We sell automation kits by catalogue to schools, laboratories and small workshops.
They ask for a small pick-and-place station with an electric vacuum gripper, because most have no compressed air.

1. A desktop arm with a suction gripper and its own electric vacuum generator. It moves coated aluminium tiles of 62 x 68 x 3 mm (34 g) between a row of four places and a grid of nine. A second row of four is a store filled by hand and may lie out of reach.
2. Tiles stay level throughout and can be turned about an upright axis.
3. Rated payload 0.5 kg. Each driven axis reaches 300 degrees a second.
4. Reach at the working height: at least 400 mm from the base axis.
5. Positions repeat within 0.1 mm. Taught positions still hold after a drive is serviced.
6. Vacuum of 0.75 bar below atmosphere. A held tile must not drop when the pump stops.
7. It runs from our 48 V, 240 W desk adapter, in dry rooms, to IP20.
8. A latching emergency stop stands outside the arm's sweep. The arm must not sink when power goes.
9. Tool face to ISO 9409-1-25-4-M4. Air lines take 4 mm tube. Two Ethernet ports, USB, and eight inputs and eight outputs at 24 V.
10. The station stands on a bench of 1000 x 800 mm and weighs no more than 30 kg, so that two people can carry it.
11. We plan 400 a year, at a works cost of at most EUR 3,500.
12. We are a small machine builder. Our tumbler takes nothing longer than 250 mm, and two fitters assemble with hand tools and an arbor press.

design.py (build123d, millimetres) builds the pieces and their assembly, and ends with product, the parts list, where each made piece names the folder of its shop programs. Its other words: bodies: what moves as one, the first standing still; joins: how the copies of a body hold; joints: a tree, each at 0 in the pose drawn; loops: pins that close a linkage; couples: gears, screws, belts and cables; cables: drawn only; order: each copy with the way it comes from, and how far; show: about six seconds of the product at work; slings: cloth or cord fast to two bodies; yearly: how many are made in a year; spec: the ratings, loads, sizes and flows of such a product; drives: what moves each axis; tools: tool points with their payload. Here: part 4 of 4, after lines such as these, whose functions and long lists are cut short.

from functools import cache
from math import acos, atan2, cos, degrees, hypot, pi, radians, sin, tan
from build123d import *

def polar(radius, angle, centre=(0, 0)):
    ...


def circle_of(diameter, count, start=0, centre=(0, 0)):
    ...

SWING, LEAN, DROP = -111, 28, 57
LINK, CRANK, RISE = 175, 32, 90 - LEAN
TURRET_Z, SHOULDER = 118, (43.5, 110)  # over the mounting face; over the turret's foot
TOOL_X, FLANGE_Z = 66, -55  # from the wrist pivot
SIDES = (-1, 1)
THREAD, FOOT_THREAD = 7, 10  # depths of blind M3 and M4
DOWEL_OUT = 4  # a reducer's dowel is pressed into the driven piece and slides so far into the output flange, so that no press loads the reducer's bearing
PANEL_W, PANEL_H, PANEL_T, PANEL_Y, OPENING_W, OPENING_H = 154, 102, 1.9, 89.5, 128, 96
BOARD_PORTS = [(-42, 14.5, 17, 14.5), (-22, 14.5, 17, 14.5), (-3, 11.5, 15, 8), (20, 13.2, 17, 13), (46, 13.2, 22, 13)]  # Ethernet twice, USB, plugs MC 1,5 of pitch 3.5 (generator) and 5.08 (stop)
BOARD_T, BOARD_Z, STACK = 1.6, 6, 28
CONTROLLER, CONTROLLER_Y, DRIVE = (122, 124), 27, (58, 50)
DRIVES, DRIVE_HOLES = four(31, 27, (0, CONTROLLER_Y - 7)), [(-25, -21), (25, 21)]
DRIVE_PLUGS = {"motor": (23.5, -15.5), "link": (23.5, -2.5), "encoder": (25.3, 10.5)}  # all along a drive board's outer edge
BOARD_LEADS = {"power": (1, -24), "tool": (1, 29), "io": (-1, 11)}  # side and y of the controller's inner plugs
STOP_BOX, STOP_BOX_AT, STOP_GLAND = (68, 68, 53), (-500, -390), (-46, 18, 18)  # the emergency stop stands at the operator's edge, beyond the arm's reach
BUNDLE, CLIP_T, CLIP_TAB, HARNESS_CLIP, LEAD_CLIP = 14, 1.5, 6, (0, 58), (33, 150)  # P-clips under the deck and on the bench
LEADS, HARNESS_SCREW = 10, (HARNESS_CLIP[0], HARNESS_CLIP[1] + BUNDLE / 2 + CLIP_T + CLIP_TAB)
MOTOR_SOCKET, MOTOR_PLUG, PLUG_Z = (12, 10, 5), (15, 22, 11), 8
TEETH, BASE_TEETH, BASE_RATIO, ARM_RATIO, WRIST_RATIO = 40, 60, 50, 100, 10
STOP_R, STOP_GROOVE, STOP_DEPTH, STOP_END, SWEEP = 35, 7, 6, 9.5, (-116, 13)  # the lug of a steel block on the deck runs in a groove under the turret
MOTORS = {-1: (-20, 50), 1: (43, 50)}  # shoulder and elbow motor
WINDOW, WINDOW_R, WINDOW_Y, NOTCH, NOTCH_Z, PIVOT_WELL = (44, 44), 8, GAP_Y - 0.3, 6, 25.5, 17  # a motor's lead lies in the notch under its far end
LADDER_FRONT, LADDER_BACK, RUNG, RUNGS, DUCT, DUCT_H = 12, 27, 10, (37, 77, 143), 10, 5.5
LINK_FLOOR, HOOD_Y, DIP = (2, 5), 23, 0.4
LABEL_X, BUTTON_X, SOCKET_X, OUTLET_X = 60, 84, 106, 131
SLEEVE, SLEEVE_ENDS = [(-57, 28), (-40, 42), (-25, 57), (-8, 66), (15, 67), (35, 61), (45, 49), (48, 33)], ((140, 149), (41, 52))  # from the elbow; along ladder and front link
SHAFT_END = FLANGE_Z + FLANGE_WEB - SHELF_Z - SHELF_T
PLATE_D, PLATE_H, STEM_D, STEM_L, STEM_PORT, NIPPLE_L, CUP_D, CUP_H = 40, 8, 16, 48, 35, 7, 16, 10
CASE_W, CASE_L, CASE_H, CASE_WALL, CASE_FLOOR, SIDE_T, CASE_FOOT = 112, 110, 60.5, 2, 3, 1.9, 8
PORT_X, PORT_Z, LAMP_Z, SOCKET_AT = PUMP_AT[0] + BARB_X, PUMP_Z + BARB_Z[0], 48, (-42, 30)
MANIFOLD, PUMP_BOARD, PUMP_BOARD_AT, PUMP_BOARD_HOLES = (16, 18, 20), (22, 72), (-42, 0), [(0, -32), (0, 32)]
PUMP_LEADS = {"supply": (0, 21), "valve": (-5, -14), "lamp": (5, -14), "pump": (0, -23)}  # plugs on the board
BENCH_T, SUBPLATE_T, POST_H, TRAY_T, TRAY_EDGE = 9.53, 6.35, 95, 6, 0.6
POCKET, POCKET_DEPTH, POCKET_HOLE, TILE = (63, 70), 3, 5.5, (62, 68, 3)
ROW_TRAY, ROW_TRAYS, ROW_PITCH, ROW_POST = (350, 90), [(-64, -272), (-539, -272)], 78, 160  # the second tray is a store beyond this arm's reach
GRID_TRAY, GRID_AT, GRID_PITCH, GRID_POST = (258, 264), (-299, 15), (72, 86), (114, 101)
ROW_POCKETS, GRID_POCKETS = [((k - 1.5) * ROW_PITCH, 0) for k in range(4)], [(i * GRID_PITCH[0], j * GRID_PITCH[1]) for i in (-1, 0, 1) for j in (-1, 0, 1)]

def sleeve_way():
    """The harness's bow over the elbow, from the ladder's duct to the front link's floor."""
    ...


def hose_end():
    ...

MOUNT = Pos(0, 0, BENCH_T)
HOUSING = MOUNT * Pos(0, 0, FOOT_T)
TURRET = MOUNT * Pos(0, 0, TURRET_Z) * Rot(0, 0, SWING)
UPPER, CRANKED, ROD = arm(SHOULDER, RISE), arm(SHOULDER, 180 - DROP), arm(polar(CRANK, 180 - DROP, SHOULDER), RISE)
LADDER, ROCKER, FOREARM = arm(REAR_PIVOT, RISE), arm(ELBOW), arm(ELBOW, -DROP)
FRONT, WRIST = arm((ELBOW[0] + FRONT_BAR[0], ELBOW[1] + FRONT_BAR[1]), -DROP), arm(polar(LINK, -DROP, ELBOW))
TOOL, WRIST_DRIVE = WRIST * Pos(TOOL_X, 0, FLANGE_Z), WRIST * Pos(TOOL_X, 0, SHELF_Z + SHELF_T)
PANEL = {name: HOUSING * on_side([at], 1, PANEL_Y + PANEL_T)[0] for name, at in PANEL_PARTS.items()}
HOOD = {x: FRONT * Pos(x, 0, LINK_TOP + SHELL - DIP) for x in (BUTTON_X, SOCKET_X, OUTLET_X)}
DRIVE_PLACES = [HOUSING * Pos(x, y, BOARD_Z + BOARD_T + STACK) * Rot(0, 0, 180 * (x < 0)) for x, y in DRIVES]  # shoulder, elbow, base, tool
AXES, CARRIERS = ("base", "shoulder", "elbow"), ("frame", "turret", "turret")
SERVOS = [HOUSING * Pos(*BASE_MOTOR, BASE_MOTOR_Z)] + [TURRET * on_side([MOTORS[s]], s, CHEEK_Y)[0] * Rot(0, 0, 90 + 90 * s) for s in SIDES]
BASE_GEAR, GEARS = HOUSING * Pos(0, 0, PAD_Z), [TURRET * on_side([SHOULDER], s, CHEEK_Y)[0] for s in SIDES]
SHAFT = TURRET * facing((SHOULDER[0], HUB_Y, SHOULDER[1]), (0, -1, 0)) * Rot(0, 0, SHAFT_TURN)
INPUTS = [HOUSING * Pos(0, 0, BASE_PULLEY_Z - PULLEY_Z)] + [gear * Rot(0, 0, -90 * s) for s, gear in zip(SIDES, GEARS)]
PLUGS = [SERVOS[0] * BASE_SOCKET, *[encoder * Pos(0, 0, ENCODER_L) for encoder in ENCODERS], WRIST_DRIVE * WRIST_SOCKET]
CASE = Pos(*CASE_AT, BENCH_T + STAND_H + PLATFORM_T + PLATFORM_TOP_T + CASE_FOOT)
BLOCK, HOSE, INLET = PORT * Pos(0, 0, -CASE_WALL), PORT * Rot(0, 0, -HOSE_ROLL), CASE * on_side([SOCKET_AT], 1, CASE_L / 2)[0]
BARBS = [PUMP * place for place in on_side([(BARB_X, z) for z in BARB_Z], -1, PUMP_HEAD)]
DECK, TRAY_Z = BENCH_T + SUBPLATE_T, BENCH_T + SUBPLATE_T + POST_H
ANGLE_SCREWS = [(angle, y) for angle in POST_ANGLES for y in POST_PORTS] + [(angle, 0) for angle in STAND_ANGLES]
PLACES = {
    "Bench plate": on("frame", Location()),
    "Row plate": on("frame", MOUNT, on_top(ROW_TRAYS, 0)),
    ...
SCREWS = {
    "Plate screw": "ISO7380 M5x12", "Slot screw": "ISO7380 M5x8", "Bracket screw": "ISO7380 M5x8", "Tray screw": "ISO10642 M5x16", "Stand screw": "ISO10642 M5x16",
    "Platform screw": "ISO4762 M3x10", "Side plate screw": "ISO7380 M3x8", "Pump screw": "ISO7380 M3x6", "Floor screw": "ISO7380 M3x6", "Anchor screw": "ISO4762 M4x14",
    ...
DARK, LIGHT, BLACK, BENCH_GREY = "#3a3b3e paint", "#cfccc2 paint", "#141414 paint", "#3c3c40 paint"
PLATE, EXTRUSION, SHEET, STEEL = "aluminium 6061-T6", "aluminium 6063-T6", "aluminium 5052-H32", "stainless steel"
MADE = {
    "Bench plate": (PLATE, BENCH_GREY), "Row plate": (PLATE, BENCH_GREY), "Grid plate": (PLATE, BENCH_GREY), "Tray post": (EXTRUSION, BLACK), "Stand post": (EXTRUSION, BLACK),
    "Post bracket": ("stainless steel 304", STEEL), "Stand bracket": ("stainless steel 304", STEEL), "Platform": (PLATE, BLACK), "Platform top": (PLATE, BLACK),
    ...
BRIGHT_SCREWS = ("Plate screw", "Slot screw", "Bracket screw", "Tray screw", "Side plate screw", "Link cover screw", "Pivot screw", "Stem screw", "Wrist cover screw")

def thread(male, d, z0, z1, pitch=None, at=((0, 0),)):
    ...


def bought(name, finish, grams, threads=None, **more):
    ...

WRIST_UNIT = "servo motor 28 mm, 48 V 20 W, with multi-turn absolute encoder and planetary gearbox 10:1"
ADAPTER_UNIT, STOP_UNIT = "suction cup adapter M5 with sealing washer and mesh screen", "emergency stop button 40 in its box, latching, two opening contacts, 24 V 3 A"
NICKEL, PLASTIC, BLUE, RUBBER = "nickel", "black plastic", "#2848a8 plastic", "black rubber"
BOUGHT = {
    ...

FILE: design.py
    "Wrist output shaft": bought(WRIST_UNIT, "steel", 35, thread(False, 3, SHAFT_END, SHAFT_END + THREAD)),
    "Wrist stator": bought(WRIST_UNIT, BLACK, 85), "Wrist rotor": bought(WRIST_UNIT, "steel", 30), "Wrist encoder": bought(WRIST_UNIT, PLASTIC, 10),
    "Stem fitting": bought("push-in fitting M5 with sealing washer, for tube of 4", NICKEL, 4, thread(True, 5, 0, -3.8)),
    "Cup adapter": bought(ADAPTER_UNIT, NICKEL, 9, thread(True, 5, 0, 5)), "Mesh screen": bought(ADAPTER_UNIT, STEEL, 0.02),
    "Suction cup": bought("flat suction cup 16", RUBBER, 1, material="rubber NBR"),
}
PIECES = {name: {"folder": name.lower().replace(" ", "_"), "material": material, "finish": finish} for name, (material, finish) in MADE.items()}
PIECES |= BOUGHT | {name: {"bought": size, **({"finish": STEEL} if name in BRIGHT_SCREWS else {})} for name, size in SCREWS.items()}


# Points and directions in the product's frame

def spot(frame, *point):
    return [round(v, 3) for v in (frame * Pos(*point)).position]


def aim(frame, *way):
    return [round(v, 5) for v in (frame * Pos(*way)).position - frame.position]


def named(name, *numbers):
    return [f"{name}-{k}" for k in numbers or range(1, len(PLACES[name]) + 1)]


def pairs(first, second, how):
    return [[a, b, how] for a, b in zip(first, second, strict=True)]


BODIES = {"frame": []}
for piece, places in PLACES.items():
    for (body, _), copy in zip(places, named(piece)):
        BODIES.setdefault(body, []).append(copy)

RING_SEATS = ["Turret-1"] * 2 + ["Ladder link-1"] * 2 + ["Wrist bracket-1"] * 2 + ["Front link-1"] * 4 + ["Rocker-1"] * 2
JOINS = pairs(named("Outer ring"), RING_SEATS, "glue") + pairs(named("Elbow outer ring"), ["Upper arm-1"] * 2, "glue") + pairs(named("Stop buffer"), ["Stop block-1"] * 2, "glue")
JOINS += [[*pair, "press"] for pair in (
    ("Support outer ring-1", "Upper arm-1"), ("Needle bearing-1", "Drive rod-1"), ("Needle bearing-2", "Drive rod-1"), ("Crank pin-1", "Crank-1"), ("Tail pin-1", "Forearm-1"), ("Cable tube-1", "Turret-1"),
    ("Bench dowel-1", "Bench plate-1"), ("Bench dowel-2", "Bench plate-1"), ("Dowel-1", "Turret-1"), ("Dowel-2", "Suction stem-1"),
    ("Reducer dowel-1", "Upper arm-1"), ("Reducer dowel-2", "Crank shaft-1"), ("Crank key-1", "Crank-1"),
    ("Lamp-1", "Generator case-1"), ("Dust cap-1", "Tool socket-1"), ("Suction cup-1", "Cup adapter-1"),
    ("Pump hose-1", "Pump head-1"), ("Pump hose-1", "Check valve-1"), ("Pump hose-2", "Pump head-1"), ("Silencer-1", "Pump hose-2"), ("Tube reducer-1", "Port hose-1"),
    ("Port hose-1", "Port fitting-1"), ("Outlet elbow-1", "Air union-2"))]  # the fittings' collets hold them
JOINS += pairs(named("Motor plug"), ["Base servo stator-1", *named("Servo encoder"), "Wrist stator-1"], "press")  # their latches are left off
JOINS += [[nut, "Pump bracket-1", "press"] for nut in named("Clinch nut")]
JOINS += [["Top plate-1", "Base housing-1", "glue"], ["Power switch-1", "Rear panel-1", "snap"], ["Cable tie-1", "Front link-1", "tie"], ["Harness tie-1", "Cable tube-1", "tie"]]
JOINS += pairs(named("Tile", 1, 2, 3), named("Row tray", 1, 1, 2), "rests") + [[foot, "Platform top-1", "rests"] for foot in named("Rubber foot")]

# Axes: the ranges are the controller's, counted from the pose. It also keeps lean and drop within about 60 degrees of each other, or the links
# would meet; each of the two is given one setting of the other at which its whole range is free of the links.
# Over the trays the controller also keeps a lowest height
ACROSS, UP = aim(TURRET, 0, 1, 0), [0, 0, 1]
HEADING = SWING + 90


def hinge(name, parent, child, frame, axis=ACROSS, **more):
    return {"name": name, "type": "hinge", "on": parent, "moves": child, "at": spot(frame, 0, 0, 0), "axis": axis, **more}


JOINTS = [
    hinge("base", "frame", "turret", TURRET, UP, range=[end - HEADING for end in SWEEP]),
    hinge("shoulder", "turret", "upper arm", UPPER, range=[-25 - LEAN, 85 - LEAN], after={"elbow": 30 - DROP}),
    hinge("elbow", "turret", "crank", CRANKED, range=[-25 - DROP, 105 - DROP], after={"shoulder": 40 - LEAN}),
    hinge("tool", "wrist", "tool", TOOL, UP, range=[-180, 180]),
    hinge("forearm pivot", "upper arm", "forearm", FOREARM), hinge("rod pivot", "crank", "rod", ROD), hinge("ladder pivot", "turret", "ladder", LADDER),
    hinge("rocker pivot", "forearm", "rocker", ROCKER), hinge("link pivot", "rocker", "front link", FRONT), hinge("wrist pivot", "forearm", "wrist", WRIST),
    *[hinge(axis + part, carrier, axis + part, frame, UP if axis == "base" else ACROSS)
      for axis, carrier, gear, servo in zip(AXES, CARRIERS, INPUTS, SERVOS) for part, frame in ((" input", gear), (" rotor", servo))],
    hinge("tool rotor", "wrist", "tool rotor", WRIST_DRIVE, UP),
]
LOOPS = [{"between": [link, other], "at": spot(frame, LINK, 0, 0), "axis": ACROSS} for link, other, frame in (("rod", "forearm", ROD), ("ladder", "rocker", LADDER), ("front link", "wrist", FRONT))]

COUPLES = [
    {"follows": "base input", "drive": "base", "ratio": -BASE_RATIO, "between": ["Base wave generator-1", "Base flexspline-1"], "unit": True},
    {"follows": "shoulder input", "drive": "shoulder", "ratio": -ARM_RATIO, "between": ["Wave generator-1", "Flexspline-1"], "unit": True},
    {"follows": "elbow input", "drive": "elbow", "ratio": -ARM_RATIO, "between": ["Wave generator-2", "Flexspline-2"], "unit": True},
    {"follows": "tool rotor", "drive": "tool", "ratio": WRIST_RATIO, "between": ["Wrist rotor-1", "Wrist output shaft-1"], "unit": True},
    {"follows": "base rotor", "drive": "base input", "between": ["Motor pulley-1", "Base pulley-1"], "belt": "Base belt-1"},
    {"follows": "shoulder rotor", "drive": "shoulder input", "between": ["Motor pulley-2", "Reducer pulley-1"], "belt": "Shoulder belt-1"},
    {"follows": "elbow rotor", "drive": "elbow input", "between": ["Motor pulley-3", "Reducer pulley-2"], "belt": "Elbow belt-1"},
]
# Base: (0.32 Nm x 1.5 - 0.27 Nm of drag) x 50 x 0.8; its peak is the reducer's, at 5.6 A; 3750 rpm take 39 V. Shoulder and elbow: the reducer's own
# ratings, under 0.16 Nm x 100 x 0.6, with 4.5 A at the peak; 5000 rpm take 37 V, and 47 W at rated torque. Tool: 0.064 Nm x 10 x 0.9.
MOTION = [
    {"joint": "base", "by": ["Base servo stator-1", "Base servo rotor-1"], "rated": 8.4, "peak": 23, "speed": 300},
    {"joint": "shoulder", "by": ["Servo stator-1", "Servo rotor-1"], "rated": 5.4, "peak": 19, "speed": 300, "brake": True},
    {"joint": "elbow", "by": ["Servo stator-2", "Servo rotor-2"], "rated": 5.4, "peak": 19, "speed": 300, "brake": True},
    {"joint": "tool", "by": ["Wrist stator-1", "Wrist rotor-1"], "rated": 0.57, "peak": 1.7, "speed": 300},
]


# Order of assembly

def put(name, *numbers, way=(0, 0, 1), travel=40, path=None, frame=None, also=()):
    """Steps for copies of a piece. The way or path is in that frame, or else in the copy's own; also: the other parts of its bought unit."""
    steps = {}
    for k in numbers or range(1, len(PLACES[name]) + 1):
        steps.setdefault(str(move := way_in(frame or PLACES[name][k - 1][1], way, travel, path)), {"put": [], **move})["put"] += [f"{part}-{k}" for part in (name, *also)]
    return list(steps.values())


def way_in(frame, way=(0, 0, 1), travel=40, path=None):
    return {"path": [aim(frame, *leg) for leg in path]} if path else {"from": aim(frame, *way), "travel": travel}


def group(name, steps, frame=Location(), **move):
    """Pieces that are joined on the bench and then go in as one."""
    return [{"group": name, "steps": steps}, {"put": ["@" + name], **way_in(frame, **move)}]


def bearings(*numbers):
    return [step for k in numbers for step in put("Outer ring", k, also=["Inner ring"])]


def caps(*numbers):
    return put("Pivot cap", *numbers, travel=15) + put("Pivot screw", *numbers, travel=15)


def servo(k, stator, parts, number):
    return [*put(stator, number, also=parts), *put("Motor plate", k), *put("Motor screw", 2 * k - 1, 2 * k), *put("Motor pulley", k, frame=SERVOS[k - 1]), *put("Pulley set screw", 2 * k - 1)]


DOWN = (0, 0, -1)
GENERATOR_STEPS = [
    *put("Generator case"), *put("Generator socket"), *put("Generator socket nut", path=[(0, 0, 14), (-30, 0, 0)]),
    *group("generator board", [*put("Generator board"), *put("Board pillar", way=DOWN), *put("Board screw", 9, 10)], way=(-1, 0, 0)), *put("Floor screw", 5, 6, travel=15),
    *group("pump", [
        *put("Pump bracket"), *put("Clinch nut"), *put("Isolator", way=DOWN), *put("Pump screw", 5, 6, 7, 8), *put("Pump crankcase", also=["Pump head", "Pump motor"], travel=60), *put("Pump screw", 1, 2, 3, 4, travel=60),
        *put("Pump hose"), *put("Silencer"), *group("manifold", [*put("Manifold"), *put("Filter"), *put("Port seal"), *put("Check valve"), *put("Release valve")], BLOCK)], way=(1, 0, 0), travel=130),
    *put("Floor screw", 1, 2, 3, 4, travel=15), *put("Port fitting", also=["Port collar"]), *put("Lamp"), *put("Side plate"), *put("Side plate screw"), *put("Rubber foot", way=DOWN),
    *put("Port hose"), *put("Tube reducer", also=["Reducer collar"]),
]
BASE_STEPS = [
    *put("Base housing"), *put("Top plate"), *group("stop block", [*put("Stop block"), *put("Stop buffer", travel=15)]),
    *group("base reducer", [*put("Base circular spline", also=["Base flexspline", "Base wave generator"]), *put("Base pulley", way=DOWN), *put("Pulley set screw", 2)], way=DOWN, travel=130),
    *put("Base reducer screw", *range(1, 5), travel=120), *put("Stop screw", travel=120),
    *group("base motor", servo(1, "Base servo stator", ["Base servo rotor", "Base servo encoder"], 1), way=DOWN, travel=110),
    {"put": ["Base belt-1"], "in_place": "wound"}, *put("Tension screw", 1, 2, travel=90), *put("Motor plug", 1, path=[(8, 0, 0), (0, 0, -60)], frame=HOUSING),
    *group("turret", [*put("Turret"), *put("Dowel", 1, way=DOWN), *put("Cable tube", way=DOWN)], travel=70), *put("Base reducer screw", *range(5, 11), travel=170),
    # The leads go through the tube one by one, their small plugs first, and the air tube last; they lie in the notches before the motors go in
    {"put": ["Harness tie-1"], "in_place": "tied"}, *put("Harness clip", travel=120), *put("Clip screw", 1, travel=120),
]
SHOULDER_STEPS = [
    # The upper arm is held in the fork while its reducer slides onto the dowel
    *group("upper arm", [*put("Upper arm"), *put("Reducer dowel", 1, way=DOWN), *put("Support outer ring", also=["Support inner ring"])], TURRET, path=[(0, DOWEL_OUT / 2, 0), (0, 0, 80)]),
    *put("Circular spline", 1, also=["Flexspline", "Wave generator"]), *put("Reducer screw", *range(1, 7)),
    *put("Clamp disc", path=[(0, 12, 0), (0, 0, 90)], frame=UPPER), *put("Clamp disc screw", travel=80),
    *group("crank", [*put("Crank"), *put("Crank key"), *put("Crank pin", way=DOWN), *group("rod", [*put("Drive rod"), *put("Needle bearing")], ROD, way=(0, -1, 0)), *put("Crank pin washer"), *put("Crank pin screw")],
           UPPER, path=[(0, -3, 0), (0, 0, 90)]),
    *group("elbow reducer", [*put("Circular spline", 2, also=["Flexspline", "Wave generator"]), *group("crank shaft", [*put("Crank shaft"), *put("Reducer dowel", 2, way=DOWN)], SHAFT),
                             *put("Crank shaft screw")], GEARS[1], travel=60),
    *put("Reducer screw", *range(7, 13)), *put("Crank screw", travel=80),
    *[step for k, axis in ((1, "Shoulder"), (2, "Elbow")) for step in (
        *group(axis.lower() + " motor", servo(k + 1, "Servo stator", ["Servo rotor", "Servo brake", "Servo encoder"], k), SERVOS[k], travel=110),
        *put("Reducer pulley", k), *put("Pulley set screw", 2 * k + 2), {"put": [axis + " belt-1"], "in_place": "wound"}, *put("Tension screw", 2 * k + 1, 2 * k + 2))],
    *put("Motor plug", 2, 3),
]
LINKAGE_STEPS = [
    *put("Forearm", way=(1, 0, 0), travel=80), *put("Tail pin"),
    *group("rocker", [*put("Rocker"), *bearings(11, 12)], travel=80), *put("Elbow pin", travel=50), *put("Elbow outer ring", also=["Elbow inner ring"]), *caps(5, 6),
    *put("Ladder link", travel=90), *bearings(1, 2, 3, 4),
    *[step for k, s in enumerate(2 * SIDES, 1) for step in put("Stub pin", k, path=[(0, -11 * s, 0), (-70, 0, 0)], frame=TURRET)], *caps(1, 2, 3, 4),
    *put("Cover standoff"), *put("Right shoulder cover", travel=60), *put("Left shoulder cover", travel=60), *put("Cover screw"),
    *group("wrist", [*put("Wrist bracket"), *put("Wrist gearbox", also=["Wrist output shaft", "Wrist stator", "Wrist rotor", "Wrist encoder"], travel=110), *put("Wrist gearbox screw"),
                     *put("Tool flange", way=DOWN), *put("Flange end screw"), *put("Flange set screw"), *put("Motor plug", 4, travel=70)], WRIST, way=(1, 0, 0), travel=60),
    *put("Wrist pin", travel=50), *bearings(5, 6), *caps(7, 8),
    *put("Link spacer", frame=WRIST), *put("Front link", travel=70), *put("Link pin", travel=60), *bearings(7, 8, 9, 10), *caps(9, 10, 11, 12),
    {"put": ["Cable sleeve-1"], "in_place": "threaded"}, {"put": ["Cable tie-1"], "in_place": "tied"}, *put("Duct cover"), *put("Duct screw"),
    *group("link cover", [*put("Link cover"), *put("Button body", also=["Button cap"]), *put("Button nut"), *put("Tool socket"), *put("Air union", 2), *put("Panel nut", 2, 3)], FRONT, travel=60),
    *put("Link cover screw"), *put("Boss screw", travel=60), *put("Dust cap"), *put("Outlet elbow"),
    *put("Wrist cover", way=(1, 0, 0), travel=60), *put("Wrist cover screw", travel=15),
    *group("suction tool", [*put("Suction stem"), *put("Dowel", 2), *group("cup", [*put("Cup adapter", also=["Mesh screen"]), *put("Suction cup", way=DOWN)], way=DOWN)], way=DOWN), *put("Stem screw"), *put("Stem fitting"),
]
CLOSING_STEPS = [
    *group("rear panel", [*put("Rear panel"), *put("Air union", 1), *put("Panel nut", 1), *put("Power socket"), *put("Power socket nut"), *put("Power switch"), *put("IO socket", way=DOWN), *put("Jack post")], way=(0, 1, 0)),
    *put("Panel screw"),
    # Every lead has 60 of slack, and is plugged into the boards' outer edges while they stand that far under the housing
    *group("boards", [*put("Foot plate"), *put("Board spacer"), *put("Controller board"), *put("Board standoff"), *put("Drive board"), *put("Board screw", *range(1, 9))], way=DOWN, travel=60), *put("Foot screw"),
]
NUTS = len(ANGLE_SCREWS)
STAND_NUTS, POST_NUTS = range(NUTS - 2, NUTS + 1), [*range(1, NUTS - 2), *range(NUTS + 1, NUTS + 5)]
ORDER = [
    *put("Bench plate"), *put("Bench dowel"), *put("Stop box", also=["Stop button"], travel=100), *put("Stop box screw"),
    *put("Stand post"), *put("Stand screw"), *put("Slot nut", *STAND_NUTS, frame=MOUNT), *put("Stand bracket", way=(1, 0, 0)), *put("Gusset", way=(1, 0, 0)), *put("Slot screw", *STAND_NUTS),
    *put("Platform"), *put("Bracket screw", *STAND_NUTS), *put("Platform top"), *put("Platform screw"),
    *put("Row plate"), *put("Grid plate"), *put("Plate screw"), *put("Post bracket"), *put("Bracket screw", *range(1, NUTS - 2)),
    *put("Tray post"), *put("Slot nut", *POST_NUTS, frame=MOUNT, travel=110), *put("Slot screw", *range(1, NUTS - 2)), *put("Row tray"), *put("Grid tray"), *put("Tray screw"),
    *put("Tile", 1, 2, 3), *group("generator", GENERATOR_STEPS), *group("arm", BASE_STEPS + SHOULDER_STEPS + LINKAGE_STEPS + CLOSING_STEPS, travel=200), *put("Anchor screw"), *put("IO plug"),
    *put("Jack screw", travel=70), *put("Lead clip"), *put("Clip screw", 2), *put("Tile", 4, way=(0, -1, 0), travel=100),
]


# Cables and air tubes

def run(body, frame, *stations):
    """Stations (x, y, z, and the direction there) on one body."""
    return [[body, spot(frame, *at[:3]), aim(frame, *Vector(*at[3:]).normalized())] for at in stations]


def cable(d, *runs, finish="black rubber"):
    return {"d": d, "finish": finish, "through": [station for part in runs for station in part]}


def from_controller(side, y, deep=1):
    return run("frame", HOUSING, (side * (CONTROLLER[0] / 2 - deep), y, BOARD_Z + BOARD_T + 2.5, side, 0, 0), (side * 74, y, BOARD_Z + BOARD_T + 15, 0, 0, 1))


def from_drive(k, plug="motor"):
    return run("frame", DRIVE_PLACES[k], (*DRIVE_PLUGS[plug], BOARD_T, 0, 0, 1), (*DRIVE_PLUGS[plug], BOARD_T + 15, 0, 0, 1))


def into_plug(body, k):
    return run(body, PLUGS[k], (0, MOTOR_PLUG[1] / 2, PLUG_Z, 0, -1, 0))


# From the clip under the deck the harness winds once round the base and rises through the tube to its tie: 460 between the two take the base axis's
# 116 degrees one way and 13 the other, at most 250 degrees a metre. Its lines are made for torsion
LOOP = [(-8, HARNESS_CLIP[1], 95, 1, 0, 0), (8, HARNESS_CLIP[1], 95, 1, 0, 0), (48, 32, 86, 0.4, -0.9, -0.25), (40, -16, 72, -0.6, -0.8, -0.25), (-10, -29, 64, -1, 0, -0.05),
        (-38, 10, 63, 0, 1, 0), (6, 48, 60, 1, 0, -0.05), (40, 24, 57, 0, -1, -0.05), (17, 0, 55.5, -1, 0, 0)]

# The tool motor's lead hangs in a loop between the wrist bracket's cheeks, which pays it out as the forearm drops
WRIST_LOOP = [(16, -4, 12, -0.1, 0, -1), (12, -2, -15, 0, 0, -1), (28, -1, -31, 1, 0, 0)]


def through_base_axis(k):
    """One of the five lines, from the clip to the tie."""
    at = circle_of(9.2, 5)[k]
    u, v = polar(4.6, 72 * k + SWING)
    loop = [(*(Vector(*station[:3]) + Vector(0, 0, u) + Vector(*station[3:]).cross(Vector(0, 0, v)) / hypot(*station[3:5])), *station[3:]) for station in LOOP]
    return run("frame", HOUSING, *loop) + run("frame", TURRET, (*at, -40, 0, 0, 1)) + run("turret", TURRET, (*at, 12, 0, 0, 1))


def over_elbow(y):
    """From the turret's well, up the ladder's duct and through the sleeve."""
    z, bow = LADDER_BACK - DUCT_H / 2, sleeve_way()
    return (run("turret", TURRET, (11, y, 45, 0, 0, 1), (4, y, 80, -0.6, 0, 1), (-17, y, 112, -0.4, 0, 1)) + run("ladder", LADDER, (24, y, z, 1, 0, 0), (SLEEVE_ENDS[0][1], y, z, 1, 0, 0))
            + run("rocker", ROCKER * Pos(0, y, 0), *[(*(bow @ (k / 20)), *(bow % (k / 20))) for k in range(3, 16)]) + run("front link", FRONT, (SLEEVE_ENDS[1][1], y, LINK_FLOOR[1] + DUCT_H / 2, 1, 0, 0)))


def through_lead_clip(side):
    return run("frame", MOUNT * Pos(*LEAD_CLIP), *[(side * LEADS / 4, y, LEADS / 2 + CLIP_T, 0, -1, 0) for y in (5, -5)])


def into_terminal(k):
    x, z, *_ = BOARD_PORTS[k]
    return run("frame", HOUSING, (x, PANEL_Y + 22, z, 0, -1, 0), (x, PANEL_Y - 1, z - 1, 0, -1, 0))


def from_pump_board(plug, pin=0):
    return run("frame", CASE * Pos(*PUMP_BOARD_AT, CASE_FLOOR + 8) * Pos(*PUMP_LEADS[plug]), (pin, 0, BOARD_T, 0, 0, 1))


# Rails: 48 V 5 A comes from a desk adapter, which is left out, by the power socket, the switch and a fuse to the controller. The controller makes
# 5 V, 3.3 V and 24 V (a resettable 2 A for inputs, outputs, stop button and generator; each output limits its own current). The 48 V reaches the four
# drive boards through a charging thermistor, which a transistor bridges once the bus is up, and two force-guided relays in series; a resistor burns
# the energy of braking. Each contact of the stop button has its own test-pulsed output and holds one relay in. A relay that drops also pulls the
# RUN line down: the drives stop their axes on the bus's charge, and 0.17 s later their supply goes off by itself and the brakes close. The vacuum stays on.
# Each drive board makes 12 V, 5 V and 3.3 V, takes its orders by CAN, and has one hybrid cable to its motor: three phases of 0.5 mm2 for 6 A peak,
# RS-485 and 5 V of the encoder, and at shoulder and elbow the brake, which is pulsed to 24 V. The teach button and the tool socket hang on the
# controller by the tool cable (24 V 0.5 A). The generator takes 24 V 0.4 A and two signals; its board switches pump, release valve and lamp.
# No two plugs of the generator's board are alike: supply XH with four poles, pump XH with two, valve PH, lamp ZH.
# Every lead ends in a keyed plug; those on the boards are not drawn, nor the short tail to a drive's encoder socket
TUBE, RED = "#e8e8e4 plastic", "#b02018 plastic"
CABLES = [
    cable(2, run("frame", PANEL["power"], (-2, 0, -14, 0, 0, -1)), run("frame", HOUSING, (30, 68, 80, -1, 0, 0)), run("frame", PANEL["switch"], (3, 0, -17.1, 0, 0, 1)), finish=RED),
    cable(2, from_controller(1, BOARD_LEADS["power"][1] - 2, 8), run("frame", HOUSING, (74, 0, 78, 0, 1, 0.5), (56, 60, 84, -0.8, 0.5, -0.1), (24, 64, 78, -1, 0, -0.1)), run("frame", PANEL["switch"], (-3, 0, -17.1, 0, 0, 1)), finish=RED),
    cable(2, from_controller(1, BOARD_LEADS["power"][1] + 2, 8), run("frame", HOUSING, (72, 4, 75, 0, 1, 0.5), (60, 58, 79, -0.7, 0.7, -0.1)), run("frame", PANEL["power"], (2, 0, -14, 0, 0, 1))),
    cable(4, from_controller(*BOARD_LEADS["io"]), run("frame", HOUSING, (-64, 24, 66, 0.5, 0.6, 0.5), (-38, 50, 70, 0.7, 0.7, 0)), run("frame", PANEL["io"], (0, 0, -PANEL_T - 9, 0, 0, 1)), finish="grey rubber"),
    *[cable(3.5, from_drive(k, "link"), run("frame", HOUSING, (side * 65.5, y, 65, side, 0, 0), (side * 76, y, 52, 0, 0, -1), (side * 76, y, 25, 0, 0, -1), (side * 60, y, BOARD_Z + BOARD_T + 2.5, -side, 0, 0)))
      for k, (side, y) in enumerate((1 if x > 0 else -1, y) for x, y in DRIVES)],
    cable(4.5, from_drive(2), run("frame", HOUSING, (44, -38, 66, -0.55, -0.83, 0)), into_plug("frame", 0)),
    cable(4.5, from_drive(0), run("frame", HOUSING, (-52, 22, 84, 0.2, 0.8, 0.5), (-34, 50, 93, 0.7, 0.7, 0)), through_base_axis(2),
          run("turret", TURRET, (-10, 16, NOTCH_Z, -0.5, 0.85, 0), (MOTORS[-1][0], 36, NOTCH_Z, 0, 1, 0), (MOTORS[-1][0], 43.5, NOTCH_Z, 0, 1, 0)), into_plug("turret", 1)),
    cable(4.5, from_drive(1), run("frame", HOUSING, (-50, 63, 76, 0.4, 0, 1)), through_base_axis(3),
          run("turret", TURRET, (6, -14, NOTCH_Z, 0.85, -0.5, 0), (28, -19, NOTCH_Z, 1, -0.15, 0), (MOTORS[1][0], -35, NOTCH_Z, 0, -1, 0), (MOTORS[1][0], -43.5, NOTCH_Z, 0, -1, 0)), into_plug("turret", 2)),
    cable(4.5, from_drive(3), run("frame", HOUSING, (42, 42, 70, -0.8, 0.6, 0), (-8, 60, 70, -1, 0, 0), (-22, 60, 83, 0, 0, 1)), through_base_axis(4), over_elbow(-5),
          run("front link", FRONT, (68, -5, 7.6, 1, 0, -0.1), (92, -5, -1.5, 1, 0, 0), (150, -5, -2, 1, 0, -0.15)), run("wrist", WRIST, *WRIST_LOOP), into_plug("wrist", 3)),
    cable(3.5, from_controller(*BOARD_LEADS["tool"]), run("frame", HOUSING, (70, 24, 62, -0.4, 0, 1), (42, 36, 75, -0.85, 0.5, 0), (-8, 55, 72, -1, 0, 0), (-20, 55, 83, 0, 0, 1)), through_base_axis(1), over_elbow(5),
          run("front link", FRONT, (BUTTON_X, 10, 10, 1, 0, 0.1), (SOCKET_X - 2, 2.2, 12.5, 0.7, -0.7, 0))),
    cable(2, run("front link", FRONT, (SOCKET_X - 3, 0, 12.5, -1, 0, 0), (BUTTON_X + 4.5, 0, 12.5, -1, 0, 0))),
    cable(4, run("frame", PANEL["air"], (0, 0, -5, 0, 0, -1), (0, 0, -17, 0, 0, -1)), through_base_axis(0), over_elbow(0),
          run("front link", FRONT, (68, 0, 7.3, 1, 0, -0.2), (92, 0, -3, 1, 0, 0), (OUTLET_X - 13, 0, -4, 1, 0, 0)), run("front link", HOOD[OUTLET_X], (0, 0, -15, 0, 0, 1), (0, 0, -5, 0, 0, 1)), finish=TUBE),
    cable(4, run("frame", HOSE * hose_end(), (0, 0, 4, 0, 0, 1), (0, 0, 20, 0, 0, 1)), run("frame", Location(), (-80, 139, 122, 0.7, -0.15, -0.7)), run("frame", PANEL["air"], (0, 0, 12, 0, 0, -1), (0, 0, 0, 0, 0, -1)), finish=TUBE),
    cable(4, run("front link", HOOD[OUTLET_X], (0, 1, 15.6, 0, 1, 0), (0, 9, 15.6, 0, 1, 0)), run("wrist", WRIST, (14, 85, 50, -0.2, 0, -1), (10, 45, -24, 0, -1, -0.8), (20, -8, -51, 0.4, -1, -0.25)),
          run("tool", TOOL, (-17, -41, -16, 0.6, -0.3, -1), (0, -25, -STEM_PORT, 0, 1, 0), (0, -10.5, -STEM_PORT, 0, 1, 0)), finish=TUBE),
    cable(5, run("frame", INLET, (0, 0, 1, 0, 0, 1), (0, 0, 8, 0, 0, 1)),
          run("frame", Location(), (-214, 316, 190, -0.2, 0, -1), (-219, 290, 161, 0.2, -1, -0.2), (-200, 238, 140, 0.3, -0.6, -1), (-193, 222, 100, 0, -0.1, -1), (-188, 204, 34, 0.2, -0.5, -1), (-150, 178, 12.1, 1, -0.2, 0), (-20, 174, 12.1, 1, 0, 0)),
          through_lead_clip(-1), into_terminal(3)),
    cable(5, run("frame", MOUNT * Pos(*STOP_BOX_AT), (*STOP_GLAND, -1, 0, 0)),  # round the bench plate's left and rear edges
          run("frame", Location(), *[(x, y, 2.6, *polar(1, way), 0) for x, y, way in ((-680, -372, 180), (-775, -290, 90), (-775, -210, 90), (-730, -168, 0), (-560, -168, 0), (-490, -90, 90), (-490, 140, 90), (-420, 205, 0), (-290, 205, 0),
                                                                                      (-240, 262, 90), (-180, 312, 0), (-60, 280, -30))], (35.5, 190, 15, 0, -1, 0.05)), through_lead_clip(1), into_terminal(4)),
    cable(6, run("frame", PANEL["power"], (0, 0, 1, 0, 0, 1), (0, 0, 35, 0, 0, 1)), run("frame", Location(), (56, 200, 50, 0.3, 0.7, -0.7), (170, 380, 3, 0.7, 0.7, 0))),
    cable(9, run("frame", PANEL["io"], (0, 0, 80 - PANEL_T, 0, 0, 1)), run("frame", Location(), (-62, 265, 82, -0.3, 1, -0.3), (-85, 400, 4.5, 0, 1, 0)), finish="#8a8880 plastic"),
    cable(3.5, from_pump_board("supply"), run("frame", INLET, (0, 0, -14, 0, 0, 1))),
    *[lead for s, colour in zip(SIDES, (RED, RUBBER)) for lead in (
        cable(1.3, from_pump_board("pump", s), run("frame", CASE, (-25, 2 * s - 27, 49, 1, -0.2, 0), (2.3, 2 * s - 34, 45.7, 1, -0.2, -0.6)), finish=colour),
        cable(1.3, from_pump_board("valve", s), run("frame", CASE, (1.25 * s - 47, -33, PORT_Z, 0, -1, 0)), finish=colour),
        cable(1, from_pump_board("lamp", 0.75 * s), run("frame", CASE, (s - 35, -26, 44, 0.3, -0.8, 0.5), (PORT_X + s, 13 - CASE_L / 2, LAMP_Z, 0.3, -1, 0)), finish=colour))],
]


# The work

def reach(tray, pocket, lift):
    """The axes' values that hold the tile square over a pocket, so far above its floor."""
    x, y = tray[0] + pocket[0], tray[1] + pocket[1]
    flange = TRAY_Z + TRAY_T - POCKET_DEPTH + lift + TILE[2] + CUP_H + NIPPLE_L + STEM_L
    out, high = hypot(x, y) - SHOULDER[0] - TOOL_X, flange - FLANGE_Z - BENCH_T - TURRET_Z - SHOULDER[1]
    middle, spread, turn = degrees(atan2(high, out)), degrees(acos(hypot(out, high) / (2 * LINK))), (degrees(atan2(y, x)) - SWING + 180) % 360 - 180
    return {axis: round(value, 2) for axis, value in (("base", turn), ("shoulder", RISE - middle - spread), ("elbow", spread - middle - DROP), ("tool", -turn))}


SOURCE, TARGET = (ROW_TRAYS[0], ROW_POCKETS[1]), (GRID_AT, GRID_POCKETS[4])
product = {
    "name": "Desktop pick-and-place arm with electric vacuum generator",
    "yearly": 400,
    "pieces": PIECES,
    "bodies": BODIES,
    "joins": JOINS,
    "joints": JOINTS,
    "loops": LOOPS,
    "couples": COUPLES,
    "drives": MOTION,
    # 0.5 kg is the arm's rating. The cup of 16 holds 11.5 N: with a factor of 2, 0.5 kg only in a slow lift and 0.17 kg at full swing; a tile weighs 0.034
    "tools": [{"on": "Suction cup-1", "at": spot(TOOL, 0, 0, -STEM_L - NIPPLE_L - CUP_H), "payload_kg": 0.5}],
    "slings": [["Cable sleeve-1", "ladder", "front link"]],
    "cables": CABLES,
    "order": ORDER,
    "show": [
        {"move": reach(*SOURCE, 70), "seconds": 0.6},
        {"move": reach(*TARGET, 70), "seconds": 1},
        {"move": reach(*TARGET, 8), "seconds": 0.5},
        {"move": reach(*TARGET, 0.2), "seconds": 0.3},
        {"move": reach(*TARGET, 8), "seconds": 0.3},
        {"move": reach(*TARGET, 70), "seconds": 0.5},
        {"move": {"base": -36, "tool": -110}, "seconds": 0.9},
        {"move": reach(*SOURCE, 70), "seconds": 0.8},
        {"move": reach(*SOURCE, 8), "seconds": 0.5},
        {"move": reach(*SOURCE, 0.2), "seconds": 0.3},
        {"move": reach(*SOURCE, 8), "seconds": 0.3},
    ],
    "spec": {
        "grams": 22600,  # 8000 for the arm and 620 for the generator; the rest, for plates, posts and trays, is an estimate
        "volts": 48, "watts": 240, "ip": 20,
        "flows": [{"of": "air", "bar": -0.75, "in": spot(TOOL, 0, 0, 1 - STEM_L - NIPPLE_L - CUP_H), "out": spot(TOOL, 0, -22, -STEM_PORT), "bore": 2},
                  {"of": "air", "bar": -0.75, "in": spot(HOSE * hose_end(), 0, 0, 17), "out": spot(BARBS[0], 0, 0, 6), "bore": 2}],
    },
}
